We want our own six-axis robot arm in the catalogue. Our buyers are small and mid-size metalworking shops that load lathes and mills and weld brackets, usually over two shifts. They need 15 kg at the hand, with the load's centre up to 150 mm in front of the tool face and 100 mm to the side, and 1,570 mm reach from the turning axis to the wrist centre. Chucks and shelves sit as high as 1.5 m off the floor, and there it should still reach 1,350 mm. Joint speeds from the base outward are 152, 152, 152, 284, 293 and 604 degrees a second. It should repeat within 0.2 mm either way, turn through more than a full circle, and tilt its hand at least 120 degrees each way.

It comes with its own stand, on no more than a 1.1 m circle of floor. Keep the arm under 250 kg so a workshop crane can lift it, and 400 kg with the stand. Drives and electrical boxes must meet IP64. Tools bolt to an ISO 9409-1-50-7-M6 face, and grippers need two switched air lines and 24 V up on the arm. It plugs into our existing cabinet, which has six 400 V servo amplifiers, a size 24 B motor plug with 40 pins, and a 12-pin M23 data plug with 24 V and RS-485.

We plan on 800 a year and want to build it for about €12,000 without the cabinet. When a wrist wears out, the customer's fitter should be able to swap it within an hour and reset the zero positions on site with a dial gauge. Processes and suppliers are up to you.

## Design

**What the joints have to hold**

The worst static case is the arm stretched out level. The load then hangs 650 + 620 + 140 + 150 = 1,560 mm from the shoulder axis, which is 147 N x 1.56 m = 230 N m. I estimate the link arm at 25 kg, the forearm with its motors at 38 kg and the wrist at 18 kg, with centres at 0.3, 0.7 and 1.2 m. They add about 550 N m, so the shoulder holds about 780 N m. The elbow holds about 250 N m. At the tilt axis the load's lever is √(290² + 100²) = 307 mm, so 45 N m, and about 50 with the hand's own weight. The roll axis sees the same when the hand is bent square. The tool axis sees 147 N x 0.1 m = 15 N m.

The geometry follows from the reach: 300 mm from the turning axis to the shoulder, a 650 mm link, and a wrist centre 600 mm ahead of the elbow and 155 mm above it. That gives 300 + 650 + √(600² + 155²) = 1,570 mm.

The shoulder sits 675 mm above the arm's foot. Bolted straight to the floor, the arm would reach only 1,265 mm at a height of 1.5 m. A 400 mm pedestal puts the shoulder at 1,075 mm and the reach there at 1,496 mm.

**Shoulder and elbow without a balancer**

A spring balancer or a parallelogram would relieve the shoulder. A parallelogram brings the elbow's 8.5 kg motor and 8.5 kg reducer down to the column and saves 17 x 9.81 x 0.65 = 108 N m. It also adds bars and pivots with play. A cycloidal reducer of 121:1, rated at 1,100 N m, already carries the 780 N m with 320 to spare for acceleration, so I use neither.

The 12 N m motor gives 12 x 121 = 1,452 N m at standstill before losses, so there the reducer sets the rating. At 152°/s the motor turns at 3,065 rpm, and it is good for 3,100, where its 2.8 kW still give 8.6 N m, or 1,040 at the joint. Its 18 N m brake holds 2,178 N m at the joint.

The turning axis lifts nothing, so it could take the smaller elbow drive. With the arm stretched I estimate 140 kg m² about it, without the rotors. Reaching full speed takes 0.34 s at 1,100 N m and 0.77 s at the elbow drive's 480. I fit the shoulder's drive twice, which also keeps the number of bought types down for the cost aim. The elbow has a 5 N m motor and a 490 N m reducer, rated here at 480.

The link arm is single-sided. A second cheek would have to pass outside the shoulder motor, which ends 385 mm left of the middle. The forearm comes back over the centre line, which runs through the shoulder reducer, so the payload puts little tilting load on its bearings. Sixteen M10 screws on a 142 mm circle hold the link arm. At 27 kN each and a friction of 0.15 they grip 16 x 27 x 0.15 x 0.071 = 4.6 kN m, against a peak of 2.7.

For more than a full circle a fixed stop won't do. The column's post pushes a pin in a loose steel ring, and the ring swings 20° each way between two buffers. The hard stop comes at about 186° each side.

**Three motors behind the elbow**

Motors in the wrist would be simpler, but 9 kg out there costs the elbow 53 N m, and their cables would have to follow the roll axis. I put three identical 1.2 N m motors at the forearm's rear end and drive through nested shafts of 32, 20 and 10 mm. No cable enters the wrist.

The outer tube turns the roll reducer. The middle tube and inner shaft each drive a bevel pair and a toothed belt along the fork. One belt works the tilt reducer. The other goes through a second bevel pair in the head to the tool reducer. These are strain wave units of 80, 80 and 50:1, and the roll belt adds 30:24. Before losses the joints get 120, 96 and 60 N m; I rate them at 90, 70 and 33. The fastest motor, the tool axis's, runs at 5,033 rpm, or about 5,130 with roll and tilt moving too, against 6,000.

Play in the train is divided by the reducers. A gap of 0.1 mm at a bevel's 20 mm radius gives 0.1 / 20 / 80 x 290 = 0.02 mm at the tilted load.

The 10 mm shaft needs a steady bearing. As one plain span of 434 mm it would whirl at about 6,400 rpm, too close to the motor's top speed.

The fork's gap ends in a wedge, hollowed for the head's nose, so the hand tilts 135° each way.

**Castings, plate and bar**

The bought drives weigh 102 kg, which leaves 148 for everything else. Even 50 kg of aluminium castings would become 96 kg in iron, thinned from 7 mm walls to 5, and the arm would pass 250 kg. So base, column, link arm, forearm and wrist housings are A356, heat treated to T6. At 800 a year I choose sand casting. Patterns and cores cost far less than dies for parts this large, and hollow link arm and forearm sections come straight from the cores. It asks for draft, rounded corners and 3 mm of stock on the main seats.

The pedestal is S235: a 980 mm disc, a rolled 6 mm shell and a 20 mm top, welded. Shafts are 42CrMo4, turned, with ground fits, and hobbed splines where the wrist parts from the forearm. Pulleys are free-cutting steel. The motor plate, gauge holders and clamps are milled from 6061. The boxes are cast, with die-cut gaskets.

**Leads that follow the joints**

The motor cable plugs into a lower box at the base's rear and uses 30 of its 40 pins. All motor earths end on a bar. The upper box holds a board that reads six resolvers and talks RS-485. Inside a sheet drum the harness lies in a loop round the base's trunk, which takes up the turning. It then runs through one 37.5 mm conduit to the link arm and another, 895 mm long, under the forearm. A hose and a signal cable go on to two valves and a terminal box on a tray.

**Putting it together**

Column and first reducer are screwed to the base from below, and the base goes on the pedestal with three M20 bolts. The shoulder drive and link arm follow, then the forearm, its shafts and motors. The wrist is built as a unit. It slides onto greased splines and is held by seven M6 screws and a dowel. Each axis has a sprung gauge pin that finds a milled notch at zero. Harness, boxes and covers come last.

**Check against the brief**

- Payload: met on rated torque, 780 of 1,100 N m at the shoulder, 250 of 480 at the elbow, about 50 of 90 and 70 in roll and tilt, and 15 of 33 at the tool. The arm masses are estimates.
- Reach: met, 1,570 mm, and 1,496 mm at 1.5 m height, where 1,350 are asked.
- Speeds: met by motor speed on all six axes, 3,065 of 3,100 rpm on the first three and at most 5,130 of 6,000 in the wrist.
- Repeatability: to be tested.
- Turning and tilt: met, 370° in all and 135° each way, against 360° and 120°.
- Floor circle: met, 980 of 1,100 mm.
- Mass: met, 222 of 250 kg for the arm and 360 of 400 kg with its pedestal.
- IP64: to be tested. Gear rooms and boxes are sealed, but the cable drum is open at its upper edge, so there the boxes rely on their glands, IP66 and IP68. The motors' order names no IP class yet and must ask for IP64.
- Tool face, motor and data plugs: met, with seven M6 on a 50 mm circle, 30 of 40 pins and 4 of 12.
- Two air valves: missed with the existing cabinet. They are fitted, but the valves' signals need a third plug, an M23, which it doesn't have. Before release the resolver board must switch them instead, on commands over RS-485, which costs a new board layout and a change to the cabinet's program.
- 24 V for grippers: missed. The terminal box gets only the two switched valve lines and their return, no constant supply. Before release the signal cable, then led from that board, needs a fourth core with the data plug's 24 V; how much current the cabinet can spare there has to be worked out. The model has neither this change nor the one to the valves yet: its valves' signals still use the M23 plug, and its signal cable lacks the fourth core.
- Wrist swap in an hour and zero reset on site: to be tested.
- Two-shift life: to be tested, after the changes at the elbow that are named below.
- €12,000: not costed; suppliers' quotes must settle it before release. Repeated drives, no balancer and sand castings serve it.

Some weak spots stay open. The elbow conduit bends to an estimated 57 mm radius and also twists. That is 1.5 times its diameter, tighter than such conduit usually stands in motion, so it needs a longer, wider loop and then a life test. The link arm is open at both ends for the conduits, and I estimate 50 MPa at the elbow mouth's edge at rated torque. At the elbow's peak of 1,100 N m that becomes about 115, and sand-cast A356-T6 lasts at only about 60. The edge must be thickened or the peak torque capped before release; strain gauges must confirm that and the peak. The head's nose clears the fork by under 2 mm at full tilt, which the tolerances of two cast faces can use up, so the fork's hollow must be milled to size. The roll pulley has 1.4 mm of steel over its keyway, which breaks through in the last millimetre, where the hub steps down. At the roll axis's peak the key pushes with 250 / 80 / 0.015 = 208 N, only some 15 MPa in that wall. The column is thick where ribs meet the shoulder hub, so the first castings get X-rayed there; pores would call for a chill in the mould.

design.py (build123d, millimetres) builds the pieces and their assembly, and ends with product, the parts list, where each made piece names the folder of its shop programs. Part 1 of 5:

FILE: design.py
"""Six-axis industrial arm, 15 kg payload and 1570 mm reach, on a welded pedestal."""
import math
from collections import defaultdict, namedtuple
from functools import cache

from build123d import *


# ---- Axes and pose
FOOT = 400  # top of the pedestal
SHOULDER_X, SHOULDER_Z = 300, 675
LINK_LENGTH = 650
ARM_RISE = 155  # axis 4 above axis 3
WRIST_X = 600  # axis 5 ahead of axis 3
FLANGE_X = 140  # tool face ahead of axis 5
LEAN, ROLL, PITCH = 55, -3, 3

CAST, MILLED, STEEL, STRUCTURAL = "aluminium A356", "aluminium 6061-T6", "mild steel S235", "structural steel S355"
SHAFT, FREE_CUTTING = "alloy steel 42CrMo4", "free-cutting steel 11SMnPb30"
DRAFT, LUG_DRAFT, STOCK, LEAD_IN = 2, 1.2, 3, 0.5
SEAT, SLIP = 0.01, 0.04  # on the diameter: grip of a bearing's ring (m5, N7), and play of a sliding fit
PRESS, PUSH = 0.02, 0.024  # a hub that is pressed on is ground so much under size; a shaft that is pushed into its hub, and bonded or clamped there, so much
SHRINK = 0.03  # grip of a pinion on its motor's shaft, and of a large bearing in warm aluminium
THREAD_PITCH = {3: 0.5, 4: 0.7, 5: 0.8, 6: 1, 8: 1.25, 10: 1.5, 12: 1.75, 16: 2, 20: 2.5}
CLEARANCE = {3: 3.4, 4: 4.5, 5: 5.5, 6: 6.6, 8: 9, 10: 11, 12: 13.5, 16: 18, 20: 22}
CAP_HEAD = {3: (5.5, 2.5), 4: (7, 3), 5: (8.5, 4), 6: (10, 5), 8: (13, 6), 10: (16, 8), 12: (18, 10)}  # ISO 4762: across, key
KEY, KEY_LENGTH, KEY_SEAT = 3, 8, 1.6  # DIN 6885 A 3 x 3 x 8, on the thin tubes too
SNAP_RINGS = {22: (22.7, 1.2, 1.75), 30: (31, 1.5, 2.3), 42: (43.2, 1.5, 2.3), 58: (59.2, 1.5, 2.3)}  # type SB, by bore: groove, thickness, width

# ---- Bought drives, sized after catalogue units of their class
Motor = namedtuple("Motor", "width length plate pilot circle screw hole bolt shaft reach key cap grams")
BIG_MOTOR = Motor(150, 265, 14, 130, 165, 10, 11, 30, 32, 58, 0, 20, 18000)
ELBOW_MOTOR = Motor(116, 180, 10, 110, 130, 8, 9, 25, 19, 40, 0, 14, 8500)
WRIST_MOTOR = Motor(72, 156, 8, 60, 75, 5, 5.8, 16, 11, 23, 4, 6, 3000)
PLUG_D, PLUG_LENGTH, SOCKET_RISE, SOCKET_NOSE = 26, 52, 19, 24  # M23
Cyclo = namedtuple("Cyclo", "d length out_d pilot out_circle out_screw circle screw bolt count input_d input_end ports grams")
BIG_GEAR = Cyclo(204, 80, 158, 100, 142, 10, 186, 8, 80, 16, 48, 160, ((-90, 47), (90, 19.5)), 17000)
ELBOW_GEAR = Cyclo(164, 62, 124, 80, 108, 8, 148, 6, 60, 12, 38, 86, ((0, 36), (180, 36)), 8500)
Wave = namedtuple("Wave", "flange_d flange body_d length out_d plate cup_d bore out_circle out_screw circle screw pilot hub grams")
ROLL_GEAR = Wave(0, 0, 122, 58, 132, 17, 82, 30, 120, 6, 100, 5, 0, 72, 3200)
TILT_GEAR = Wave(104, 17, 82, 37, 76, 11, 56, 10, 66, 5, 93, 4, 0, 47, 1400)
FLANGE_GEAR = Wave(90, 17, 70, 36, 62, 11, 44, 10, 50, 4, 80, 4, 30, 46, 950)
RATIO = {"A1": 121, "A2": 121, "A3": 121, "A4": 80, "A5": 80, "A6": 50}

# ---- Zero gauges: a spring holds each pin off the next link, until a dial gauge pushes it into that link's notch
GAUGE_LENGTH = {"A1": 150, "A2": 47, "A3": 47, "A4": 11, "A5": 31, "A6": 23}  # from the cap to the pin's tip
GAUGE_T, GAUGE_SLEEVE, GAUGE_GAP, NOTCH = 6, 8, 1, 1.5

# ---- Pedestal
DISC_D, DISC_T, DISC_HOLE, ANCHOR_CIRCLE = 980, 15, 500, 860
PEDESTAL_D, PEDESTAL_WALL, TOP_T = 600, 6, 20
SHELL_HEIGHT = FOOT - TOP_T - DISC_T
STUDS = [(-372, 215), (400, 85)]  # levelling studs

# ---- Base, from the foot's underside
BELL_R, BELL_BORE, BELL_TOP, LUG_T, BOLT_CIRCLE = 162, 328, 70, 28, 456
FOOT_RING_R, FOOT_RING_T, SOLE_T, BOLT_BOSS_R, FOOT_RIB_T = 189, 48, 11, 25, 12
SOLE_SIDE = ((140, 110), (254, 38))  # each foot narrows along this line, on which its rib stands
FOOT_PAD_ANGLE, FOOT_PAD_HALF = -54, 60
TRUNK_R, TRUNK_TOP, TRUNK_LID = 104, 248, 41
STOP_R, STOP_T, STOP_BORE, STOP_TIP, STOP_SWING = 126, 23, 172, 142, 20  # trailing stop, faced on both sides
POST_ANGLE, POST_R, POST_END = 65, 130, 258  # the column's post, which pushes it
BUFFER_ANGLE, BASE_BUFFER = 46, (38, 60)  # from the stop's tab to a buffer's middle
BUFFER_DROP = 2  # below the lugs' top, clear of the gauge's pin
STOP_Z = TRUNK_TOP + 3 - STOP_T  # 1 mm under the reducer's case
STOP_LUG_TOP = POST_END - 2  # the post passes over lugs and buffers
DRUM_R, DRUM_T, DRUM_Z, LINER_T = 198, 1.5, (58, 368), 2
MOUNT_X, MOUNT_FRONT, MOUNT_HALF, MOUNT_T, MOUNT_TOP = -244, -170, 110, 5, 374
FLOOR_TOP, FLOOR_HOLE_D, MOUNT_BEND = BELL_TOP + MOUNT_T, 7, 5
DRUM_TAB_X, DRUM_SCREWS = -191, [(-180, z) for z in (95, 215, 335)]
BOX_DEPTH, BOX_HEIGHT, BOX_WALL, BOX_Z = 83, 146, 5, (153, 301)
BOX_MOUTH, GASKET_T, GASKET_GAP = 90, 1.5, 1.2  # a lip brings each box's rim onto the flat of the mount
BOARD_SIZE, BOARD_T, BOARD_SEAT = (170, 100), 1.6, 68
SOCKET_PITCH, SOCKET_ROW = 26, 38  # the board's resolver sockets

# ---- Column, in the base's coordinates
PLATE_R, SKIRT_Z, PLATE_UNDER, PLATE_TOP, PLATE_LIP, PLATE_RIM = 228, 372, 384, 398, 405, 416
HUB_R, HUB_LENGTH, SEAT_DEPTH = 114, 88, 62  # from reducer seat to motor face
A1_SEAT = TRUNK_TOP + BIG_GEAR.length
RIM_R, RIM_WALL, RIM_Y, WEB_Y = 182, 9, (-8, 55, 112), (70, 81)
STOP_HOLE_R, STOP_HOLES = 153, (-15, 4, 23, 42, 61, 120, 139)
COVER_TOP, COVER_WALL = 436, 4.5
CONDUIT_D, CLAMP_SIZE, CLAMP_HEIGHT, CLAMP_SPAN, LOOP_R, LOOP_D = 37.5, (74, 24), 25, 56, 154, 31

# ---- Link arm: x along it from axis 2
LINK_FACE, LINK_PARTING, LINK_OUTER, LINK_WALL, SHOULDER_WALL = -68, -77, -165, 7, 14
LINK_GRIP = (28, 23)  # under the screws of axes 2 and 3
A2_SEAT = LINK_FACE + BIG_GEAR.length
A3_SEAT = LINK_FACE + ELBOW_GEAR.length
HUB_FLOOR, NECK_FLOOR = (-99, -94), (-103, -99)  # at shoulder and elbow: the floor is thick where the box is open
SHOULDER_RING, ELBOW_RING, LINK_CLAMP_X = -114, -112, 368
A2_RANGE = (-55, 115)  # forward from upright
LINK_BUFFER, LINK_BUFFER_R, LINK_BUFFER_Y, LUG_ANGLE, LUG_FLANK = (48, 28), 141, 20, 23, 36  # stop of axis 2

# ---- Forearm and wrist: x along axis 4 from above axis 3
ELBOW_R, ELBOW_Y, A3_MOTOR_Y = 91, -54, 25
STOP_FLANGE_R, STOP_FLANGE_Y, EAR_Y, ELBOW_NECK_Y = 120, (-34, -16), -38, (-28, 4)
A3_RANGE = (-210, 70)  # down from square to the link arm
ELBOW_LUG_TOP, ELBOW_LUG_T = -67, 16
DOG_R, DOG_RIDGE_Y = (95, 104, 124), -47  # its ridge and its land pass under the forearm's keel
ELBOW_BUFFER, ELBOW_BUFFER_R, ELBOW_BUFFER_Y, DOG_HALF = (25, 15), 102, -55, 30  # the link arm's dog meets these buffers
CASE_X, MOTOR_PLATE_T, MOTOR_SPACER_T, BELT_Y = (-87, -47), 10, 28, 82.5  # belt case
TAKE_UP = (-1, 2)  # the motors of axes 4 and 5 slide in to take their belts, and out to tension them
NUT_PLATE_T, NUT_PLATE_HOLE, NUT_PLATE_SUNK, SLIDE_HOLE = 4, 46, 3, 9
ARM_END, ARM_FLANGE_T, BARREL_D, BARREL_END = 266, 14, 152, 376
POST_TOP, TRAY_T = 76, 4
NECK_X, NECK_R, CHEEK_R = 378, 74, 59
CROSS_X = (410, 470)  # cross shafts of axes 5 and 6
CHEEK_Y = (-88, -64, 57, 91)  # outer and inner faces of the fork
TILT_FACE, BELT_FLOOR, WRIST_COVER_T = -62, 64, 12
CROTCH_X = 511
HEAD_R, HEAD_RIM, HEAD_Y, HEAD_END, NOSE_D, OUTPUT_X = 58, 68, (-60, 55), 113, 120, 90

# ---- Wrist train: lengths run from a bevel pair's apex
MODULE, TEETH, TOE, HEEL, SHIM = 2, 20, 15.6, 31, 0.5  # shims behind the gears are chosen to set the backlash
SPIRAL = 20  # at this spiral angle the thrust points away from the apex, whichever way the pair turns
TUBE_END, TOE_SEAL, SEAL_Z = 9, (14, 3), 39
CARTRIDGE_D, CARTRIDGE_END, CARTRIDGE_FLATS = 45, 68, 47
TRUNNION_Y = 38.5  # the head's bearing on the third cartridge; a snap ring and a shaft seal lie outside it
HOB_RUN, INNER_JOINT, MIDDLE_JOINT, OUTER_JOINT = 8, (280, 295, 296, 308), (266, 278, 310, 322), (307, 316)  # splines where the wrist parts from the forearm
BELT_PITCH, BELT_WIDTH, PITCH_LINE, PULLEY_LENGTH = 5, 9, 0.57, 14.5  # HTD 5M
GROOVE_WIDTH, GROOVE_DEPTH, GROOVE_MOUTH, TIP_RADIUS, PULLEY_FACE, PULLEY_RIM = 3.2, 2.16, 3.35, 0.5, 11, 1.5
BELT_BACK, IDLER_D, IDLER_X, IDLER_Y, IDLER_THROW, IDLER_SET = 1.6, 26, 558, 27, 6, 20  # each idler swings about its screw, and is set at this angle for a new belt
OUTER_BELT = CARTRIDGE_END + PULLEY_LENGTH + 1
ROLL_PULLEY_X, CASE_FLOOR, BULKHEAD_X = -70, -56, -50
BEARINGS = {6700: (10, 12.5, 15, 4), 6704: (20, 23.5, 27, 4), 6808: (40, 44, 52, 7),
            6900: (10, 13.8, 22, 6), 6903: (17, 21.2, 30, 7), 6904: (20, 25.5, 37, 9), 6806: (30, 34, 42, 7), 6809: (45, 49.5, 58, 7)}

X, Y, Z = Vector(1, 0, 0), Vector(0, 1, 0), Vector(0, 0, 1)
CENTRE = [(0, 0)]
UP = (Align.CENTER, Align.CENTER, Align.MIN)


# ================================================================ Outlines and features
def polar(r, angle, x=0, y=0):
    return x + r * math.cos(math.radians(angle)), y + r * math.sin(math.radians(angle))


def circle_of(d, count, start=0):
    return [polar(d / 2, start + 360 * k / count) for k in range(count)]


def grid(xs, ys):
    return [(x, y) for x in xs for y in ys]


def at(x, y, z, normal, along=None):
    """A plane; its own x is X, or Y if it faces along X."""
    return Plane((x, y, z), along or (Y if abs(normal.X) > 0.9 else X), normal)


def side(y):
    """The plane at y whose coordinates are x and z; it faces -Y."""
    return at(0, y, 0, -Y)


def heading(angle):
    """The direction at an angle in such a plane."""
    x, z = polar(1, angle)
    return Vector(x, 0, z)


def across(x, normal=X):
    return at(x, 0, 0, normal)


def on(frame, plane=Plane.XY):
    """A link's plane in the product's frame."""
    return Plane(frame * plane.location)


def flipped(plane):
    return Plane(plane.origin, plane.x_dir, -plane.z_dir)


def corners(*points):
    """The circles at a polygon's corners (x, y, radius); a hollow corner gets a negative radius."""
    circles = []
    for before, (x, y, *r), after in zip(points[-1:] + points, points, points[1:] + points):
        a, b = (Vector(p[0] - x, p[1] - y).normalized() for p in (before, after))
        turn = b.cross(a).Z
        centre = Vector(x, y) + (a + b) * (r[0] / abs(turn) if r else 0)
        circles.append((centre.X, centre.Y, math.copysign(r[0], turn) if r else 0))
    return circles


def oblong(x0, x1, y0, y1, r):
    return [(x0 + r, y0 + r, r), (x1 - r, y0 + r, r), (x1 - r, y1 - r, r), (x0 + r, y1 - r, r)]


def inset(circles, by):
    return [(x, y, r - by) for x, y, r in circles]


def tangents(circles):
    """The straight stretches of a string laid anticlockwise round circles (x, y, radius)."""
    lines = []
    for (x0, y0, r0), (x1, y1, r1) in zip(circles, circles[1:] + circles):
        angle = math.degrees(math.atan2(y1 - y0, x1 - x0) - math.acos((r0 - r1) / math.hypot(x1 - x0, y1 - y0)))
        lines.append((polar(r0, angle, x0, y0), polar(r1, angle, x1, y1)))
    return lines


def outline(circles):
    """The face inside that string."""
    if len(circles) == 1:
        return Face(Wire.make_circle(circles[0][2], Plane(circles[0][:2])))
    lines, edges = tangents(circles), []
    for (a, b), (c, _) in zip(lines, lines[1:] + lines):
        edges.append(Edge.make_line(a, b))
        if math.dist(b, c) > 1e-6:
            edges.append(Edge.make_tangent_arc(b, Vector(b) - Vector(a), c))
    return Face(Wire(edges))


def prism(plane, circles, height):
    return Solid.extrude(plane * outline(circles), plane.z_dir * height)


def boss(plane, circles, height, edge=0, draft=DRAFT):
    """A drafted pad with a rounded top edge; a negative height stands on the plane's back."""
    pad = Solid.extrude_taper(outline(circles), Z * abs(height), draft) if draft else prism(Plane.XY, circles, abs(height))
    if edge:
        pad = pad.fillet(edge, pad.faces().sort_by(Axis.Z)[-1].edges())
    return plane * (pad if height > 0 else pad.mirror(Plane.XY))


def spun(plane, *points, chamfered=False):
    """A profile of (radius, height, corner radius) revolved about the plane's normal."""
    if chamfered:
        points = dict.fromkeys((round(r, 6), round(z, 6)) for line in tangents(corners(*points)) for r, z in line)
    return plane * Solid.revolve(Plane.XZ * outline(corners(*points)), 360, Axis.Z)


def ring(bore, d, z0, z1, plane=Plane.XY):
    return spun(plane, (bore / 2, z0), (d / 2, z0), (d / 2, z1), (bore / 2, z1))


def stepped(start, *steps, hole=False, edge=LEAD_IN):
    """The (radius, z) line of a shaft or bore from steps (diameter, z at its end), with its standing edges chamfered."""
    line, way = [], -1 if hole else 1
    for k, (d, end) in enumerate(steps):
        first, last = (min(edge, max(0, way * (d - steps[n][0]) / 4)) if 0 <= n < len(steps) else edge for n in (k - 1, k + 1))
        line += [(d / 2 - way * first, start), (d / 2, start + first), (d / 2, end - last), (d / 2 - way * last, end)]
        start = end
    return list(dict.fromkeys(line))


Turned = namedtuple("Turned", "outside inside", defaults=[()])


def half_section(shape):
    inside = shape.inside or [(0, shape.outside[0][1]), (0, shape.outside[-1][1])]
    return Plane.XZ * outline(corners(*shape.outside, *inside[::-1]))


# A machined feature, on a plane that faces the tool. A "face" clears a disc or an outline above its plane;
# "bore", "groove" (bore, outside), "recess" (a groove in a bore's wall), "pocket" (outline), "notch" (length of a 90 degree vee), "drill", "ream" and "tap" go down from it.
Cut = namedtuple("Cut", "kind plane size depth spots fine", defaults=[CENTRE, None])


def pitch_of(cut):
    return cut.fine or THREAD_PITCH[cut.size]


def cutter(cut):
    kind, _, size, depth, *_ = cut
    if kind == "face":
        return prism(Plane.XY, size if isinstance(size, list) else [(0, 0, size / 2)], depth)
    if kind == "pocket":
        return prism(Plane.XY, size, -depth)
    if kind in ("groove", "recess"):
        return ring(*size, -depth, 0)
    if kind == "notch":
        ends = [spun(at(x, 0, 0, Z), (0, -depth), (depth, 0), (0, 0)) for x in (-size / 2, size / 2)]
        return prism(across(-size / 2), corners((0, -depth), (depth, 0), (-depth, 0)), size).fuse(*ends)
    r = size / 2
    if kind == "bore":
        return spun(Plane.XY, (0, -depth), (r, -depth), (r, -LEAD_IN), (r + LEAD_IN, 0), (0, 0))
    if kind == "tap":
        core, floor = r - pitch_of(cut) / 2, -depth - 2.5 * pitch_of(cut)
        return spun(Plane.XY, (0, floor), (core, floor), (core, -depth), (r, -depth), (r, 0), (0, 0))
    return ring(0, size, -depth, 0)


def machine(cuts):
    """Takes the machined features out of the part being built."""
    for cut in cuts:
        tool = cutter(cut)
        add([cut.plane * Pos(*spot) * tool for spot in cut.spots], mode=Mode.SUBTRACT)


def threads(cuts):
    return [{"male": False, "d": c.size, "pitch": pitch_of(c), "from": c.plane.from_local_coords((*spot, 0)), "to": c.plane.from_local_coords((*spot, -c.depth))}
            for c in cuts if c.kind == "tap" for spot in c.spots]


CLAMP_HOLES = grid((-CLAMP_SPAN / 2, CLAMP_SPAN / 2), [0])
GAUGE_HOLES = grid((-18, 18), [0])


def gauge_seat(plane, wall, clear=6):
    """The flat and the two threads that take a zero gauge's holder, and the H7 hole that locates its sleeve."""
    return [Cut("face", plane, oblong(-27, 27, -11, 11, 6), clear), Cut("tap", plane, 4, 8, GAUGE_HOLES), Cut("ream", plane, GAUGE_SLEEVE, wall)]


def gauge_reach(axis):
    """From a gauge's seat to the notched land on the next link."""
    return GAUGE_LENGTH[axis] + GAUGE_GAP - GAUGE_T


def bearing_seat(mouth, d, sunk, width):
    """A bearing lies so far sunk in a bore, between its shoulder and a snap ring."""
    groove, thickness, _ = SNAP_RINGS[round(d)]
    return [Cut("bore", mouth, d, sunk + width), Cut("recess", mouth.offset(thickness + 0.1 - sunk), (d - 1, groove), thickness + 0.1)]


BUFFER_STUD = (8, 12)


def buffer_seat(foot, x, y, way, rise):
    """The thread for a buffer in a lug's drafted side, which stands at y on the foot's plane and faces one way along it."""
    return Cut("tap", Plane(foot.location * Pos(x, y) * Rot(way * (LUG_DRAFT - 90), 0, 0) * Pos(0, -way * rise)), BUFFER_STUD[0], BUFFER_STUD[1] + 2)


def oil_ports(gear):
    """The flats of a cycloidal reducer's filler and drain."""
    return [at(0, 0, z, Vector(polar(1, angle)), Z).offset(gear.d / 2 - 1) for angle, z in gear.ports]


def oil_ways(seat, gear, lengths):
    """The cored holes through which they are reached"""
    unit = flipped(seat.offset(gear.length)).location
    return [ring(0, 18, -3, length, on(unit, port)) for port, length in zip(oil_ports(gear), lengths)]


def tie_pad(seat):
    """The cast flat under a cable tie's mount"""
    return boss(seat.offset(-12), oblong(-11, 21, -10, 10, 6), 12, draft=5)


def cast_on(casting, shape, blend):
    """Adds a shape to the casting being built, with a fillet where the two meet."""
    add(shape)
    fillet(casting.edges(Select.NEW), blend)


Teeth = namedtuple("Teeth", "module count start end play")  # hobbed, 20 degree involute


def tooth_flanks(teeth, hub=False):
    """Root, pitch and tip point of each flank, anticlockwise: of a shaft, or of the hole in its hub."""
    pitch, pressure = teeth.module * teeth.count / 2, math.radians(20)

    def point(rise, tooth, way):
        r = pitch + rise * teeth.module
        angle = math.acos(min(1, pitch * math.cos(pressure) / r))
        half = (math.pi * teeth.module / 2 - teeth.play * (not hub)) / (2 * pitch) + math.tan(pressure) - pressure - math.tan(angle) + angle
        foot = 0.12 * teeth.module / r * (rise < -1)  # the hob's rounded tip
        return polar(r, 360 * tooth / teeth.count + way * math.degrees(half + foot))

    return [[point(rise, k, way) for rise in (-0.85 if hub else -1.25, 0, 1.2)[::-way]] for k in range(teeth.count) for way in (-1, 1)]


def toothed(teeth, hub=False):
    """What the hob takes from a shaft, or the broach from its hub."""
    flanks = tooth_flanks(teeth, hub)
    rim = Wire([edge for flank, after in zip(flanks, flanks[1:] + flanks) for edge in (Edge.make_three_point_arc(*flank), Edge.make_line(flank[2], after[0]))])
    section = Face(rim) if hub else Face(Wire.make_circle(teeth.module * (teeth.count / 2 + 2)), [rim])
    return Solid.extrude(Pos(0, 0, teeth.start) * section, Z * (teeth.end - teeth.start))


def run_out(teeth, start, end):
    """The neck that the hob runs out into."""
    return Cut("groove", at(0, 0, end, Z), (teeth.module * (teeth.count - 3), teeth.module * (teeth.count + 2) + 1), end - start)


def motor_holes(motor):
    return circle_of(motor.circle, 4, 45)


def case_holes(gear):
    return circle_of(gear.circle, gear.count, 180 / gear.count)


def output_holes(gear):
    return circle_of(gear.out_circle, gear.count)


def eight(d):
    return circle_of(d, 8, 22.5)


# ================================================================ Pedestal
FOOT_PINS = [polar(176, 60), polar(176, 180)]  # a round pin and a diamond pin
FOOT_PIN_D, FOOT_PIN_LENGTH, FOOT_PIN_SUNK, DIAMOND_SHANK = 10, 24, 14, 8  # the diamond pin stands on its shoulder
ANCHOR_HOLES = circle_of(ANCHOR_CIRCLE, 8)
DISC_CUTS = [Cut("tap", at(0, 0, DISC_T, Z), 16, DISC_T, STUDS)]
FOOT_BOLTS = Cut("tap", at(0, 0, TOP_T, Z), 20, TOP_T, circle_of(BOLT_CIRCLE, 3))
TOP_CUTS = [FOOT_BOLTS, *(Cut("ream", at(0, 0, TOP_T, Z), d, TOP_T, [spot]) for d, spot in zip((FOOT_PIN_D, DIAMOND_SHANK), FOOT_PINS))]
TOP_HOLE = 180


def make_floor_disc():
    with BuildPart() as disc:
        with BuildSketch():
            Circle(DISC_D / 2)
            Circle(DISC_HOLE / 2, mode=Mode.SUBTRACT)
            with Locations(ANCHOR_HOLES):
                Circle(CLEARANCE[16] / 2, mode=Mode.SUBTRACT)
        extrude(amount=DISC_T)
        chamfer(disc.faces().sort_by(Axis.Z)[-1].outer_wire().edges(), LEAD_IN)
        machine(DISC_CUTS)
    return disc.part


def make_pedestal_shell():
    with BuildPart() as shell:
        with BuildSketch():
            Circle(PEDESTAL_D / 2)
            Circle(PEDESTAL_D / 2 - PEDESTAL_WALL, mode=Mode.SUBTRACT)
        extrude(amount=SHELL_HEIGHT)
    return shell.part


def make_pedestal_top():
    with BuildPart() as top:
        Cylinder(PEDESTAL_D / 2, TOP_T, align=UP)
        chamfer(top.edges().sort_by(Axis.Z)[-1], LEAD_IN)
        Hole(TOP_HOLE / 2)
        machine(TOP_CUTS)
    return top.part


# ================================================================ Base
TAB_ANGLE, LUG_FOOT = POST_ANGLE + 180, BELL_TOP - 6
STOP_LUG = corners((88, 26.5, 6), (149, 26.5, 6), (135, 64, 10), (68, 64, 10))  # turned to its buffer's middle
STOP_FEET = {way: at(0, 0, LUG_FOOT, Z, Vector(polar(1, TAB_ANGLE + way * BUFFER_ANGLE))) for way in (-1, 1)}
BASE_BUFFERS = [buffer_seat(foot, STOP_R, way * (STOP_LUG[0][1] - STOP_LUG[0][2]), -way, STOP_LUG_TOP - BUFFER_DROP - BASE_BUFFER[0] / 2 - LUG_FOOT) for way, foot in STOP_FEET.items()]
GAUGE_RIB = [(*polar(r, POST_ANGLE), size) for r, size in ((100, 14), (POST_R - 2, 15))]
A1_NOTCH = Cut("notch", at(*polar(POST_R - 6, POST_ANGLE), STOP_LUG_TOP, Z, Vector(polar(1, POST_ANGLE))), 44, NOTCH)
BASE_CLAMP = at(*polar(LOOP_R, 120), BELL_TOP, Z, Vector(polar(1, 120)))
FLOOR_SCREWS = Cut("tap", at(0, 0, BELL_TOP, Z), 6, 14, [polar(178, 0), polar(178, 240), polar(144, 158), polar(144, 203)])
BASE_CLAMP_SCREWS = Cut("tap", BASE_CLAMP, 6, 12, CLAMP_HOLES)
A1_OUTPUT_SCREWS = Cut("drill", at(0, 0, TRUNK_TOP, Z), CLEARANCE[10], TRUNK_LID, output_holes(BIG_GEAR))
A1_SCREW_SEAT = Cut("face", at(0, 0, TRUNK_TOP - TRUNK_LID, -Z), BIG_GEAR.out_circle + 24, 5)
BASE_CUTS = [
    Cut("face", at(0, 0, 0, -Z), oblong(-210, 265, -240, 240, 0), 6),
    Cut("ream", at(0, 0, 0, -Z), FOOT_PIN_D, 14, [(x, -y) for x, y in FOOT_PINS]),
    Cut("drill", at(0, 0, 0, -Z), CLEARANCE[20], LUG_T, FOOT_BOLTS.spots),
    Cut("face", at(0, 0, STOP_LUG_TOP, Z), 310, 6), Cut("face", at(0, 0, TRUNK_TOP, Z), 216, STOP_LUG_TOP - TRUNK_TOP),
    Cut("groove", at(0, 0, TRUNK_TOP, Z), (STOP_BORE - 0.5, 216), TRUNK_TOP - STOP_Z),
    Cut("bore", at(0, 0, TRUNK_TOP, Z), BIG_GEAR.pilot, TRUNK_LID + STOCK + 1), A1_NOTCH, A1_OUTPUT_SCREWS]
BASE_JIG_HOLES = [FLOOR_SCREWS, BASE_CLAMP_SCREWS, *BASE_BUFFERS]


def base_hollow():
    """With the core's upper print"""
    lid, pilot = TRUNK_TOP - TRUNK_LID - STOCK, BIG_GEAR.pilot / 2 - STOCK
    return spun(Plane.XY, (0, -STOCK), (BELL_BORE / 2, -STOCK), (BELL_BORE / 2 - 2, FOOT_RING_T - 22, 12), (BELL_R - 28, BELL_TOP - 19, 12),
                (TRUNK_R - 6, BELL_TOP - 18, 16), (TRUNK_R - 12, lid, 8), (pilot, lid), (pilot - 2, lid + 70), (0, lid + 70))


def stop_lug(way):
    """A buffer's lug in plan."""
    return [(*tuple(STOP_FEET[way].from_local_coords((x, way * y, 0)))[:2], r) for x, y, r in STOP_LUG[::way]]


def foot_rib(way):
    """It falls from the ring's top to the sole, just inside the sole's edge."""
    (x0, y0), (x1, y1) = SOLE_SIDE
    plane = at(x0, way * (y0 - FOOT_RIB_T), 0, Z, Vector(x1 - x0, way * (y1 - y0)))
    profile = corners((-10, 0), (74, 0), (46, FOOT_RING_T + 3, 7), (-10, FOOT_RING_T + 3))
    return plane * (boss(Plane.XY, oblong(0, 80, -FOOT_RIB_T / 2, FOOT_RIB_T / 2, 3), 60, draft=LUG_DRAFT) & prism(side(10), profile, 20))


def base_casting():
    with BuildPart() as base:
        # foot ring
        add(spun(Plane.XY, (0, -STOCK), (FOOT_RING_R, -STOCK), (FOOT_RING_R - 2, FOOT_RING_T, 5), (BELL_R - 3, FOOT_RING_T, 5), (BELL_R - 4, BELL_TOP, 6),
                 (TRUNK_R + 6, BELL_TOP, 6), (TRUNK_R, TRUNK_TOP + STOCK), (0, TRUNK_TOP + STOCK)))
        # flat pad on the ring's right side
        pad = at(0, 0, -STOCK, Z, Vector(polar(1, FOOT_PAD_ANGLE)))
        add(boss(pad, oblong(BELL_R, FOOT_RING_R + 4, -FOOT_PAD_HALF, FOOT_PAD_HALF, 6), FOOT_RING_T + 3 + STOCK, 3))
        # three feet: a thin sole, a boss for the bolt, a rib on each side, and a post under the drum's floor
        (x0, y0), (x1, y1) = SOLE_SIDE
        for angle in (0, 120, 240):
            foot = at(0, 0, -STOCK, Z, Vector(polar(1, angle)))
            add(boss(foot, corners((x0, -y0), (x1, -y1, 14), (x1, y1, 14), (x0, y0)), SOLE_T + STOCK, 3))
            cast_on(base, boss(foot, [(BELL_R, 0, BOLT_BOSS_R + 8), (BOLT_CIRCLE / 2 - 2, 0, BOLT_BOSS_R)], LUG_T + STOCK, 3), blend=2)
            add([foot * foot_rib(way) for way in (-1, 1)])
            add(boss(foot, [(128, 0, 17), (178, 0, 14)], BELL_TOP + STOCK, 3))
        for plan in (*map(stop_lug, STOP_FEET), GAUGE_RIB):
            add(boss(at(0, 0, LUG_FOOT, Z), plan, STOP_LUG_TOP + STOCK - LUG_FOOT, draft=LUG_DRAFT))
        add(base_hollow(), mode=Mode.SUBTRACT)
    return base.part


def make_base():
    with BuildPart() as base:
        add(base_casting())
        machine([*BASE_CUTS, A1_SCREW_SEAT, *BASE_JIG_HOLES])
    return base.part


def tab_corner(x, way, r):
    """A corner on the flank of the stop's tab, which meets its buffer squarely."""
    lean = math.radians(BUFFER_ANGLE - STOP_SWING)
    return x, way * (x * math.tan(lean) - (BASE_BUFFER[1] / 2 + r) / math.cos(lean)), r


STOP_OUTLINE = [(0, 0, TRUNK_R - 1), tab_corner(107, -1, -5), tab_corner(STOP_TIP - 3, -1, 3), (STOP_TIP - 26, 0, 31), tab_corner(STOP_TIP - 3, 1, 3), tab_corner(107, 1, -5)]
STOP_PIN = Cut("ream", at(POST_R - 2, 0, STOP_T, Z), 20, STOP_T)
STOP_EDGE = 1


def make_trailing_stop():
    """The column's post pushes its pin, and so its tab from buffer to buffer: axis 1 has more than a turn"""
    with BuildPart() as stop:
        extrude(outline(STOP_OUTLINE), STOP_T)
        Hole(STOP_BORE / 2)
        chamfer(stop.edges(Select.LAST).filter_by(GeomType.CIRCLE), STOP_EDGE)
        machine([STOP_PIN])
    return stop.part


FLOOR_TAIL = MOUNT_HALF - 1
FLOOR_OUTLINE = [(0, 0, DRUM_R - LINER_T - 1.5), (-163, FLOOR_TAIL + 3, -3), (MOUNT_X, FLOOR_TAIL, 0), (MOUNT_X, -FLOOR_TAIL, 0), (-163, -FLOOR_TAIL - 3, -3)]
FLOOR_OPENING = [(0, 0, 119), *inset(GAUGE_RIB[1:], -3), (0, 0, 119), *inset(stop_lug(-1)[1:3], -3), (0, 0, 119), *inset(stop_lug(1)[1:3], -3)]
FLOOR_HOLES = FLOOR_SCREWS.spots + [polar(LOOP_R + x, 120) for x, _ in CLAMP_HOLES]


def make_drum_floor():
    """Carries the cable loop"""
    with BuildPart() as floor:
        with BuildSketch():
            add(outline(FLOOR_OUTLINE))
            add(outline(FLOOR_OPENING), mode=Mode.SUBTRACT)
            with Locations(FLOOR_HOLES):
                Circle(FLOOR_HOLE_D / 2, mode=Mode.SUBTRACT)
        extrude(amount=MOUNT_T)
    return floor.part


BOX_HOLES = grid((-97, 97), (-60, 60))
MOUNT_INSIDE = at(MOUNT_X + MOUNT_T, 0, 0, X)
RESOLVER_GLANDS = [((2.5 - k) * SOCKET_PITCH, BOX_Z[1] - SOCKET_ROW) for k in range(6)]
SMALL_GLANDS = Cut("tap", MOUNT_INSIDE, 12, MOUNT_T, [*RESOLVER_GLANDS, (-35, 112), (-35, 141)], 1.5)  # the last two take the user cable and the hose
MOTOR_GLAND, MOTOR_GLAND_D = (30, 143), 40
MOUNT_STEP, MOUNT_HOLE = (-218, DRUM_Z[1]), (-212, 149, 10)
BOX_SCREWS = [Cut("tap", at(MOUNT_X, 0, z, -X), 5, MOUNT_T, BOX_HOLES) for z in BOX_Z]
TAB_SCREWS = [Cut("tap", at(0, way * MOUNT_HALF, 0, Y * way), 5, MOUNT_T, [(x, -way * z) for x, z in DRUM_SCREWS]) for way in (-1, 1)]
EARTH_SCREWS = [Cut("tap", at(MOUNT_X, -40, 195, -X), 5, MOUNT_T), Cut("tap", at(MOUNT_X + MOUNT_T, 70, 200, X), 5, MOUNT_T)]  # in the motor box, and behind it
SPARE_HOLES = [Cut("drill", at(0, way * MOUNT_HALF, 0, Y * way), 5, MOUNT_T, [(x, -way * z) for x, z in ((-228, 215), (-228, 262), (-228, 322), (-214, 332))]) for way in (-1, 1)]
EARTH_BAR, BAR_PITCH = (66, 10, 15), 7  # takes the motors' earth cores, in the motor box
BAR_SCREWS = Cut("tap", at(MOUNT_X, MOTOR_GLAND[0], 95, -X), 5, MOUNT_T, grid((-28, 28), [0]))
MOUNT_CUTS = [*BOX_SCREWS, *TAB_SCREWS, *EARTH_SCREWS, BAR_SCREWS, *SPARE_HOLES, SMALL_GLANDS]
MOUNT_WINDOW = [(*MOTOR_GLAND, MOTOR_GLAND_D / 2 + 0.3)]


def make_box_mount():
    back, half, t = MOUNT_X, MOUNT_HALF, MOUNT_T
    channel = corners((MOUNT_FRONT, half), (back, half, MOUNT_BEND + t), (back, -half, MOUNT_BEND + t), (MOUNT_FRONT, -half),
                      (MOUNT_FRONT, t - half), (back + t, t - half, MOUNT_BEND), (back + t, half - t, MOUNT_BEND), (MOUNT_FRONT, half - t))
    with BuildPart() as mount:
        extrude(at(0, 0, FLOOR_TOP, Z) * outline(channel), MOUNT_TOP - FLOOR_TOP)
        extrude(across(back) * outline(MOUNT_WINDOW), t, mode=Mode.SUBTRACT)
        for shape in (oblong(MOUNT_STEP[0], 0, MOUNT_STEP[1], MOUNT_TOP, 0), [MOUNT_HOLE]):
            extrude(side(0) * outline(shape), half, both=True, mode=Mode.SUBTRACT)
        machine(MOUNT_CUTS)
    return mount.part


DRUM_BEND, DRUM_FLAT, DRUM_HOLE = 3, 3, 6
DRUM_KNEE = (-math.sqrt((DRUM_R + DRUM_T + DRUM_BEND) ** 2 + DRUM_FLAT ** 2 - (MOUNT_HALF + DRUM_T + DRUM_BEND) ** 2), MOUNT_HALF + DRUM_T + DRUM_BEND)


def make_drum_cover():
    """Guides the cable loop round the base; two tabs are screwed to the mount. Unscrewed, it springs open and comes off forward."""
    (x, y), t, tab = DRUM_KNEE, DRUM_T, DRUM_TAB_X
    band = [(tab, -MOUNT_HALF - t, 0), (x, -y, -DRUM_BEND), (0, 0, DRUM_R + t), (x, y, -DRUM_BEND), (tab, MOUNT_HALF + t, 0),
            (tab, MOUNT_HALF, 0), (x, y, DRUM_BEND + t), (0, 0, -DRUM_R), (x, -y, DRUM_BEND + t), (tab, -MOUNT_HALF, 0)]
    with BuildPart() as drum:
        extrude(at(0, 0, DRUM_Z[0], Z) * outline(band), DRUM_Z[1] - DRUM_Z[0])
        machine([Cut("drill", cut.plane.offset(t), DRUM_HOLE, t, cut.spots) for cut in TAB_SCREWS])
    return drum.part


def make_glide_tape():
    """The cable loop slides on it"""
    with BuildPart() as tape:
        revolve(Rot(0, 0, -140) * (Plane.XZ * outline(oblong(DRUM_R - LINER_T, DRUM_R, FLOOR_TOP + 1, FLOOR_TOP + 291, 0))), Axis.Z, 280)
    return tape.part


# The boxes lie with their rim at z = 0 and their back at +z; x is the robot's y, and y points down.
BOX_RIM, BOX_BACK = at(0, 0, -2, Z), at(0, 0, BOX_DEPTH, Z)
BOX_GRIP = 53
BOX_CUTS = [Cut("face", at(0, 0, 0, -Z), oblong(-115, 115, -78, 78, 0), 6), Cut("bore", BOX_BACK, 10, BOX_DEPTH - BOX_GRIP, BOX_HOLES), Cut("drill", at(0, 0, 0, -Z), 6, BOX_GRIP, BOX_HOLES)]
HAN_SCREWS = Cut("tap", BOX_BACK, 4, BOX_WALL, grid((-65, 65), (-16, 16)))  # size 24 B bulkhead housing
AIR_PORT, USER_PORT, SPARE_PORT = (at(2 - MOUNT_HALF, y, z, -X) for y, z in ((12, 58), (41, 26), (-32, 42)))
BOX_EARTH = Cut("tap", at(0, 0, BOARD_SEAT, -Z), 5, 9, [(72, 42)])
DATA_PORT = at(MOUNT_HALF - 2, -15, 36, X)
BOARD_SCREWS = Cut("tap", at(0, 0, BOARD_SEAT, -Z, -X), 3, 8, grid((-79, 0, 79), (-45, 45)))


def port_cuts(plane, d):
    return [Cut("face", plane, d + 10, 6), Cut("tap", plane, d, 9, fine=1.5)]


MOTOR_BOX_CUTS = [*BOX_CUTS, Cut("pocket", BOX_BACK, oblong(-56, 56, -18, 18, 5.5), BOX_WALL + 1), HAN_SCREWS, *port_cuts(AIR_PORT, 16), *port_cuts(USER_PORT, 20), *port_cuts(SPARE_PORT, 20)]
DATA_BOX_CUTS = [*BOX_CUTS, *port_cuts(DATA_PORT, 20)]


def box_core():
    """The room between the four corner posts, and the core's print below the rim."""
    a, b, c, d = MOUNT_HALF - BOX_WALL, BOX_HEIGHT / 2 - BOX_WALL, BOX_MOUTH, 53
    quarter = [(a, d, 6), (c, d, 6), (c, b, 6)]
    half = quarter + [(-x, y, r) for x, y, r in quarter[::-1]]
    room = corners(*half, *((-x, -y, r) for x, y, r in half))
    return boss(BOX_RIM, room, BOX_DEPTH + 2 - BOX_WALL, 3, 1.2) + boss(BOX_RIM, room, -20, draft=5)


def box_casting(ports, screws):
    with BuildPart() as box:
        add(boss(BOX_RIM, oblong(-MOUNT_HALF, MOUNT_HALF, -BOX_HEIGHT / 2, BOX_HEIGHT / 2, 9), BOX_DEPTH + 2, 4, 1.2))
        add(box_core(), mode=Mode.SUBTRACT)
        for way in (-1, 1):
            add(prism(BOX_RIM, oblong(*sorted((way * (BOX_MOUTH - 1), way * (MOUNT_HALF - 4))), 4 - BOX_HEIGHT / 2, BOX_HEIGHT / 2 - 4, 0), 8))
        for x, y in screws.spots:
            add(boss(at(0, 0, BOX_DEPTH - 2, -Z), [(x, y, 1.5 * screws.size)], BOX_DEPTH - 2 - BOARD_SEAT, draft=4))
        for port in ports:
            add(boss(port.offset(-2), [(0, 0, 15.5)], -7))
    return box.part


def make_motor_box():
    with BuildPart() as box:
        add(box_casting([AIR_PORT, USER_PORT, SPARE_PORT], BOX_EARTH))
        machine([*MOTOR_BOX_CUTS, BOX_EARTH])
    return box.part


def make_data_box():
    with BuildPart() as box:
        add(box_casting([DATA_PORT], BOARD_SCREWS))
        machine([*DATA_BOX_CUTS, BOARD_SCREWS])
    return box.part


GASKET_PLAN, GASKET_OPENING = oblong(-104, 104, -BOX_HEIGHT / 2, BOX_HEIGHT / 2, 6), oblong(-BOX_MOUTH, BOX_MOUTH, 7 - BOX_HEIGHT / 2, BOX_HEIGHT / 2 - 7, 6)


def make_box_gasket():
    """Drawn free; the box's screws squeeze it by a fifth"""
    with BuildPart() as gasket:
        with BuildSketch():
            add(outline(GASKET_PLAN))
            add(outline(GASKET_OPENING), mode=Mode.SUBTRACT)
            with Locations(BOX_HOLES):
                Circle(CLEARANCE[5] / 2, mode=Mode.SUBTRACT)
        extrude(amount=GASKET_T)
    return gasket.part


def make_resolver_board():
    with BuildPart() as board:
        Box(*BOARD_SIZE, BOARD_T, align=UP)
        with Locations(BOARD_SCREWS.spots):
            Hole(1.6)
    return board.part


# ================================================================ Column
def a2_plane(y, normal):
    return at(SHOULDER_X, y, SHOULDER_Z, normal)


def round_a2(r, angle):
    return polar(r, angle, SHOULDER_X, SHOULDER_Z)


A1_GEAR_SEAT, A2_GEAR_SEAT = at(0, 0, A1_SEAT, -Z), a2_plane(A2_SEAT, -Y)
A1_MOTOR_SEAT, A2_MOTOR_SEAT = at(0, 0, A1_SEAT + HUB_LENGTH, Z, Y), at(SHOULDER_X, A2_SEAT + HUB_LENGTH, SHOULDER_Z, Y, -Z)
COLUMN_CLAMP = at(*polar(LOOP_R, 95), PLATE_UNDER - 10, -Z, Vector(polar(1, 95)))
CHUTE_SLOPE, CHUTE_X, CHUTE_WALL, CHUTE_SEAM = 27, (-70, 24), 9, 5  # the chute's walls are part of the column up to the seam, its lid part of the cable cover
CHUTE_CLAMP = at(62, -166, 476, -Y, Vector(-math.sin(math.radians(CHUTE_SLOPE)), 0, math.cos(math.radians(CHUTE_SLOPE))))
POST_FOOT = at(*polar(POST_R, POST_ANGLE), POST_END, -Z, Vector(polar(1, POST_ANGLE)))
COVER_SCREWS = Cut("tap", at(0, 0, PLATE_RIM, Z), 5, 13, [polar(220, angle) for angle in (128, 170, 190, 228)])
A1_GAUGE, A2_GAUGE = at(*polar(POST_R, POST_ANGLE), STOP_LUG_TOP + gauge_reach("A1"), Z), at(SHOULDER_X + 8, WEB_Y[1] + 6, SHOULDER_Z + 137, Y)
COLUMN_TIES = {"well": at(-112, -10, 462, -X), "tower": at(106, 50, 632, -X)}


def gear_seat(plane, gear):
    return [Cut("bore", plane.offset(14), gear.d, 14), Cut("tap", plane, gear.screw, 2 * gear.screw + 2, case_holes(gear))]


def motor_screws(plane, motor):
    return Cut("tap", plane, motor.screw, motor.bolt - motor.plate + 4, motor_holes(motor))


# The room under the upright motor is the header tank of its reducer: filled to this plug, the oil covers the upper main bearing and the input seal, and has air above it
A1_FILLER = Cut("tap", at(0, 8 - HUB_R, A1_SEAT + 30, -Y), 16, 21, fine=1.5)
A1_MOTOR_FACE, A2_MOTOR_FACE = Cut("face", A1_MOTOR_SEAT, 196, 8), Cut("face", A2_MOTOR_SEAT, 220, 8)
A1_MOTOR_RING = Cut("face", A1_MOTOR_SEAT.offset(-1.6), BIG_MOTOR.pilot + 5.4, 8)  # O-ring 130 x 2
COLUMN_CUTS = [
    Cut("face", POST_FOOT, 90, 6), Cut("face", A1_GEAR_SEAT.offset(SEAT_DEPTH), 2 * HUB_R + 4, A1_SEAT - SEAT_DEPTH - POST_END),
    # each motor's pilot and face are cut in the set-up of its reducer's seat
    *(cut for seat in (A1_GEAR_SEAT, A2_GEAR_SEAT) for cut in (*gear_seat(seat, BIG_GEAR), Cut("bore", seat.offset(11 - HUB_LENGTH), BIG_MOTOR.pilot, 15)))]
RIM_LUGS, GAUGE_WAY, GAUGE_GUIDE = (66, -22), 11, Cut("ream", POST_FOOT, GAUGE_SLEEVE, 25)

COLUMN_JIG_HOLES = [*(motor_screws(seat, BIG_MOTOR) for seat in (A1_MOTOR_SEAT, A2_MOTOR_SEAT)), *gauge_seat(A2_GAUGE, A2_GAUGE.origin.Y - WEB_Y[0] - 4)[1:],
                    COVER_SCREWS, *(Cut("tap", seat, 6, 12, CLAMP_HOLES) for seat in (COLUMN_CLAMP, CHUTE_CLAMP)),
                    Cut("drill", side(WEB_Y[0]), 8, WEB_Y[1] - WEB_Y[0], [round_a2(158, 85)]), *(Cut("tap", seat, 4, 8) for seat in COLUMN_TIES.values()),
                    gauge_seat(A1_GAUGE, 0)[1], Cut("drill", A1_GAUGE, GAUGE_WAY, A1_GAUGE.origin.Z - POST_END - GAUGE_GUIDE.depth), GAUGE_GUIDE, A1_FILLER]


def gear_room(seat, gear, motor, length, waist):
    """The cored room of a reducer and its motor's shaft, with stock on the seats."""
    r, pilot = gear.d / 2, motor.pilot / 2 - STOCK
    throat = [(pilot, 8 - length), (pilot + 5, 10 - length), (pilot + 5, 26 - length), (waist - 6, 28 - length), (waist, 35 - length), (waist, -32), (waist - 10, -16), (pilot + 5, -9), (pilot + 5, STOCK)] if waist else [(pilot, STOCK)]
    return spun(seat, (0, -length - 9), (pilot, -length - 9), *throat, (r - STOCK, STOCK, 3), (r - STOCK, 12), (r + 2, 12), (r + 2.5, SEAT_DEPTH + 12), (0, SEAT_DEPTH + 12), chamfered=True)


BRACE, BRACE_Y = (round_a2(108, 240), (132, 400)), 30  # the rib from the hub of axis 2 down to the plate


def gusset(x, y, z, angle, length, height, r, thickness):
    """A hollow blend on a wall's edge at y, from its root along the wall, which rises at an angle."""
    plane = at(x, y, z, Vector(math.sin(math.radians(angle)), 0, -math.cos(math.radians(angle))), Y)
    return prism(plane.offset(-thickness / 2), corners((12, 0), (12, length), (1, length), (-0.1 * height, 0.3 * length, r), (-height, 0.12 * length), (-height, 0)), thickness)


def plate_sweep(tower, bay):
    """The plate's lip: it leaves the round toward the front, curves up into the shoulder's rim, and narrows to that rim's width."""
    near, _, far = RIM_Y
    lines = [tangents(inset(plan, by))[1] for plan, by in ((tower, 5), (bay, -0.3))]
    outer, inner = ((lambda z, a=a, b=b: (a[0] + (z - a[1]) * (b[0] - a[0]) / (b[1] - a[1]), z)) for a, b in lines)
    profile = corners((-240, PLATE_LIP), (*outer(PLATE_LIP), 30), outer(570), inner(570), (*inner(PLATE_RIM), 110), (-240, PLATE_RIM))
    plan = [(0, 0, PLATE_R + 2), *corners(polar(PLATE_R, -40), (255, -54, 110), (410, near + 4), (410, far - 4), (240, far + 14, 80), polar(PLATE_R, 60))[1:-1]]
    lip = (Part() + prism(side(240), profile, 480)) & prism(at(0, 0, SKIRT_Z, Z), plan, 220)
    upper = [face for face in lip.faces() if face.normal_at().Z > 0.5]
    return lip.fillet(3, [edge for face in upper for edge in face.edges() if sum(edge in other.edges() for other in upper) == 1 and edge.center().X < 409])


def along_chute(rise, down, r=0):
    """A corner in a side view, from the middle of the chute's clamp."""
    x, _, z = CHUTE_CLAMP.from_local_coords((rise, down, 0))
    return x, z, r


def chute_walls(play=0):
    """The outer wall runs down into the skirt, and the inner one ends in the clamp's seat; with play, what the cover leaves free for them."""
    back, front = CHUTE_X
    seam = (along_chute(CHUTE_SEAM, 0)[0] - back) / math.cos(math.radians(CHUTE_SLOPE))
    outer = corners((back, SKIRT_Z + 4.5, 1), (front, SKIRT_Z + 4.5, 1), along_chute(-38, 62, 4), along_chute(-38, 14.5, 3), along_chute(CHUTE_SEAM, 14.5, 1), along_chute(CHUTE_SEAM, seam, 1))
    inner = corners(along_chute(-38, 90, 1), along_chute(-38, -12, 4), along_chute(38, -12, 4), along_chute(38, 13, 4), along_chute(CHUTE_SEAM, 13, 2), along_chute(CHUTE_SEAM, 90, 4))
    return [prism(side(CHUTE_WALL - PLATE_R - 3 + 10 * play), inset(outer, -play), CHUTE_WALL + 20 * play), prism(side(CHUTE_CLAMP.origin.Y + 19 + play), inset(inner, -play), 19 + 2 * play)]


@cache
def column_casting():
    near, crown, far = RIM_Y
    tower = [(120, SKIRT_Z + 21, 20), (203, SKIRT_Z + 21, 20), (SHOULDER_X, SHOULDER_Z, RIM_R), (122, 590, 20)]
    bay = [(124, PLATE_TOP + 14, 13), (204, PLATE_TOP + 14, 13), (SHOULDER_X, SHOULDER_Z, RIM_R - RIM_WALL), (131, 590, 13)]  # the rim thickens toward its two roots
    well = oblong(-108, 108, -102, 102, 54)
    hub_end = A1_SEAT - SEAT_DEPTH - STOCK
    with BuildPart() as column:
        # shoulder: a rim round a web, with a bay on each side
        add([boss(side(crown), tower, crown - y, 3, 1.5) for y in (near, far)])
        add([boss(side(y), bay, y - web, 6, 1.5) for y, web in zip((near, far), WEB_Y)], mode=Mode.SUBTRACT)
        cast_on(column, spun(A2_GEAR_SEAT, (0, -HUB_LENGTH - STOCK), (100, -HUB_LENGTH - STOCK), (101, -80, 3), (HUB_R + 6, -80, 4), (HUB_R + 8, -64), (HUB_R - 8, -60), (HUB_R - 8, -14, 20), (HUB_R + 1, 0, 20), (HUB_R, SEAT_DEPTH, 3), (0, SEAT_DEPTH), chamfered=True), blend=5)
        # ribs; the link arm's buffers meet the first two, a degree beyond its range
        front, rear = (90 - end - way * (LUG_ANGLE + 1) for end, way in zip(A2_RANGE[::-1], (1, -1)))
        for a, b, half, *ends in ((round_a2(108, front), round_a2(169, front), 10, near + 2, far - 8), (round_a2(108, rear), round_a2(169, rear), 10, near + 2),
                                  (round_a2(108, 215), (112, 586), 7, near + 8), (*BRACE, 9, BRACE_Y, far - 8)):
            add([boss(side(75), [(*a, half), (*b, half)], 75 - y, 3, 1) for y in ends])
        for angle in RIM_LUGS:
            x, z = round_a2(RIM_R - 5, angle)
            cast_on(column, boss(at(x, crown, z, Vector(x - SHOULDER_X, 0, z - SHOULDER_Z).normalized(), Y), [(-13, 0, 16), (13, 0, 16)], 25, 5, 20), blend=6)
            add(prism(side(far), [(*round_a2(RIM_R + 9, angle), 3)], far - near), mode=Mode.SUBTRACT)
        # round plate with a lip and a beaded skirt, sunk from above on the left and from below on the right, and the hub of axis 1 under it
        with BuildPart():
            add(spun(Plane.XY, (0, SKIRT_Z), (PLATE_R - 2, SKIRT_Z, 2), (PLATE_R - 1.5, SKIRT_Z + 7, 3), (PLATE_R - 5, PLATE_UNDER + 1), (PLATE_R - 5.5, PLATE_LIP + 2), (0, PLATE_LIP + 2)))
            add(plate_sweep(tower, bay))
            band = outline(corners((200, SKIRT_Z - 1), (PLATE_R + 6, SKIRT_Z - 1), (PLATE_R + 6.5, PLATE_UNDER), (PLATE_R + 5.5, PLATE_RIM), (200, PLATE_RIM)))
            revolve(Rot(0, 0, 116) * (Plane.XZ * band), Axis.Z, 135.5)
            add(prism(at(0, 0, SKIRT_Z, Z), oblong(CHUTE_X[0] + 1, CHUTE_X[1] - 1, 1 - PLATE_R, -190, 0), PLATE_RIM - SKIRT_Z))
            tray = [(*polar(194, 27), 16), (0, 0, 209), (*polar(194, 110), 16), (-66, 88, 16)]
            relief = [(0, 0, 198), (*polar(160, -20), 39), (0, 0, -120), (*polar(160, -76), 39)]
            add([boss(at(0, 0, PLATE_RIM, Z), tray, PLATE_TOP - PLATE_RIM, 6, 10), boss(at(0, 0, PLATE_UNDER - 1, Z), relief, 19, 6, 10)], mode=Mode.SUBTRACT)
        add(spun(Plane.XY, (0, 340), (208, 340), (206, PLATE_UNDER, 5), (0, PLATE_UNDER), chamfered=True), mode=Mode.SUBTRACT)
        add(spun(Plane.XY, (0, hub_end), (HUB_R, hub_end), (HUB_R + 1.5, A1_SEAT, 20), (HUB_R - 8, A1_SEAT + 14, 20), (HUB_R - 8, PLATE_UNDER - 10, 12), (HUB_R + 4, PLATE_UNDER + 2), (0, PLATE_UNDER + 2), chamfered=True))
        add(boss(POST_FOOT.offset(POST_END - PLATE_UNDER - 1), oblong(-30, 15, -22.5, 22.5, 7), PLATE_UNDER + 1 - POST_END + STOCK, draft=LUG_DRAFT))  # pushes the trailing stop
        add(boss(COLUMN_CLAMP.offset(-12), oblong(-39, 39, -14, 14, 5), 12))
        # well of the axis 1 motor, whose walls rise to brace the shoulder
        with BuildPart():
            add(boss(at(0, 0, PLATE_TOP - 2, Z), oblong(-108, 116, -102, 102, 54), 230, draft=1.2))
            add(prism(side(110), corners((-120, 380), (120, 380), (120, 610), (-70, 543, 60), (-120, 480)), 220), mode=Mode.INTERSECT)
            add(prism(at(0, 0, A1_SEAT + HUB_LENGTH + STOCK, Z), inset(well, 14), 230), mode=Mode.SUBTRACT)
            for hole in ([(-72, 486, 13), (-72, 512, 13)], [(80, 508, 11)]):
                add(prism(side(-30), hole, 80), mode=Mode.SUBTRACT)
            add(prism(side(110), oblong(-45, 45, 426, 462, 10), 40), mode=Mode.SUBTRACT)
        # blends where the rim meets the well, and where the brace meets the hub
        rim = prism(side(near + 8), inset(tower, 2.5), 70).cut(prism(side(near + 8), inset(bay, -0.6), 70)).split(at(0, 0, PLATE_UNDER + 1, Z))
        add([rim & gusset(109, near, 584, 80, 100, 40, 45, 50), gusset(247, BRACE_Y, 583, 238, 100, 30, 45, 15)])
        add([boss(side(-94), oblong(-56, 56, 518, 540, 4), 11, 1.5), *map(tie_pad, COLUMN_TIES.values())])
        add(chute_walls())
        slot = [(0, 0, 209), (*polar(183, 255), 26.5), (*polar(147, 236), 18.5), (0, 0, -128), (*polar(169, 139), 40.5)]  # the harness rises here
        add(prism(at(0, 0, SKIRT_Z - 2, Z), slot, 60), mode=Mode.SUBTRACT)
        add([gear_room(seat, BIG_GEAR, BIG_MOTOR, HUB_LENGTH, 92) for seat in (A1_GEAR_SEAT, A2_GEAR_SEAT)], mode=Mode.SUBTRACT)
        add([way for seat in (A1_GEAR_SEAT, A2_GEAR_SEAT) for way in oil_ways(seat, BIG_GEAR, (16, 16))], mode=Mode.SUBTRACT)
        # holes for adjustable stops, a slot and a sling hole in the web
        holes = [[(*round_a2(STOP_HOLE_R, angle), 9.5)] for angle in STOP_HOLES] + [[(141, 502, 9.5)]]
        holes.append([(*round_a2(r, angle), 8) for r, angle in ((146, -39), (156, -39), (156, -26), (146, -26))])
        add([prism(side(WEB_Y[1] + 1), hole, WEB_Y[1] - WEB_Y[0] + 2) for hole in holes], mode=Mode.SUBTRACT)
        add(prism(side(WEB_Y[0] + 4), [(A2_GAUGE.origin.X, A2_GAUGE.origin.Z, 8)], 5), mode=Mode.SUBTRACT)
        add([boss(plane.offset(-8), oblong(-26, 26, -10, 10, 6), 8) for plane in (A1_GAUGE, A2_GAUGE)])
    return column.part


def make_column():
    with BuildPart() as column:
        add(column_casting())
        machine([*COLUMN_CUTS, A1_MOTOR_FACE, A1_MOTOR_RING, A2_MOTOR_FACE, *COLUMN_JIG_HOLES])
        add(spun(POST_FOOT.offset(-GAUGE_GUIDE.depth), (0, 0), (GAUGE_WAY / 2, 0), (0, 0.3 * GAUGE_WAY)), mode=Mode.SUBTRACT)  # the drill's point leads into the gauge's guide
    return column.part


LEAD_HOLE = (*polar(165, 146), 22)
LEAD_MOUTH = at(*LEAD_HOLE[:2], COVER_TOP, Z, -Vector(LEAD_HOLE[:2]).normalized())
CABLE_COVER_CUTS = [Cut("bore", at(0, 0, COVER_TOP, Z), 10, 6, COVER_SCREWS.spots), Cut("drill", at(0, 0, COVER_TOP - 6, Z), 6, COVER_TOP - 6 - PLATE_RIM, COVER_SCREWS.spots)]
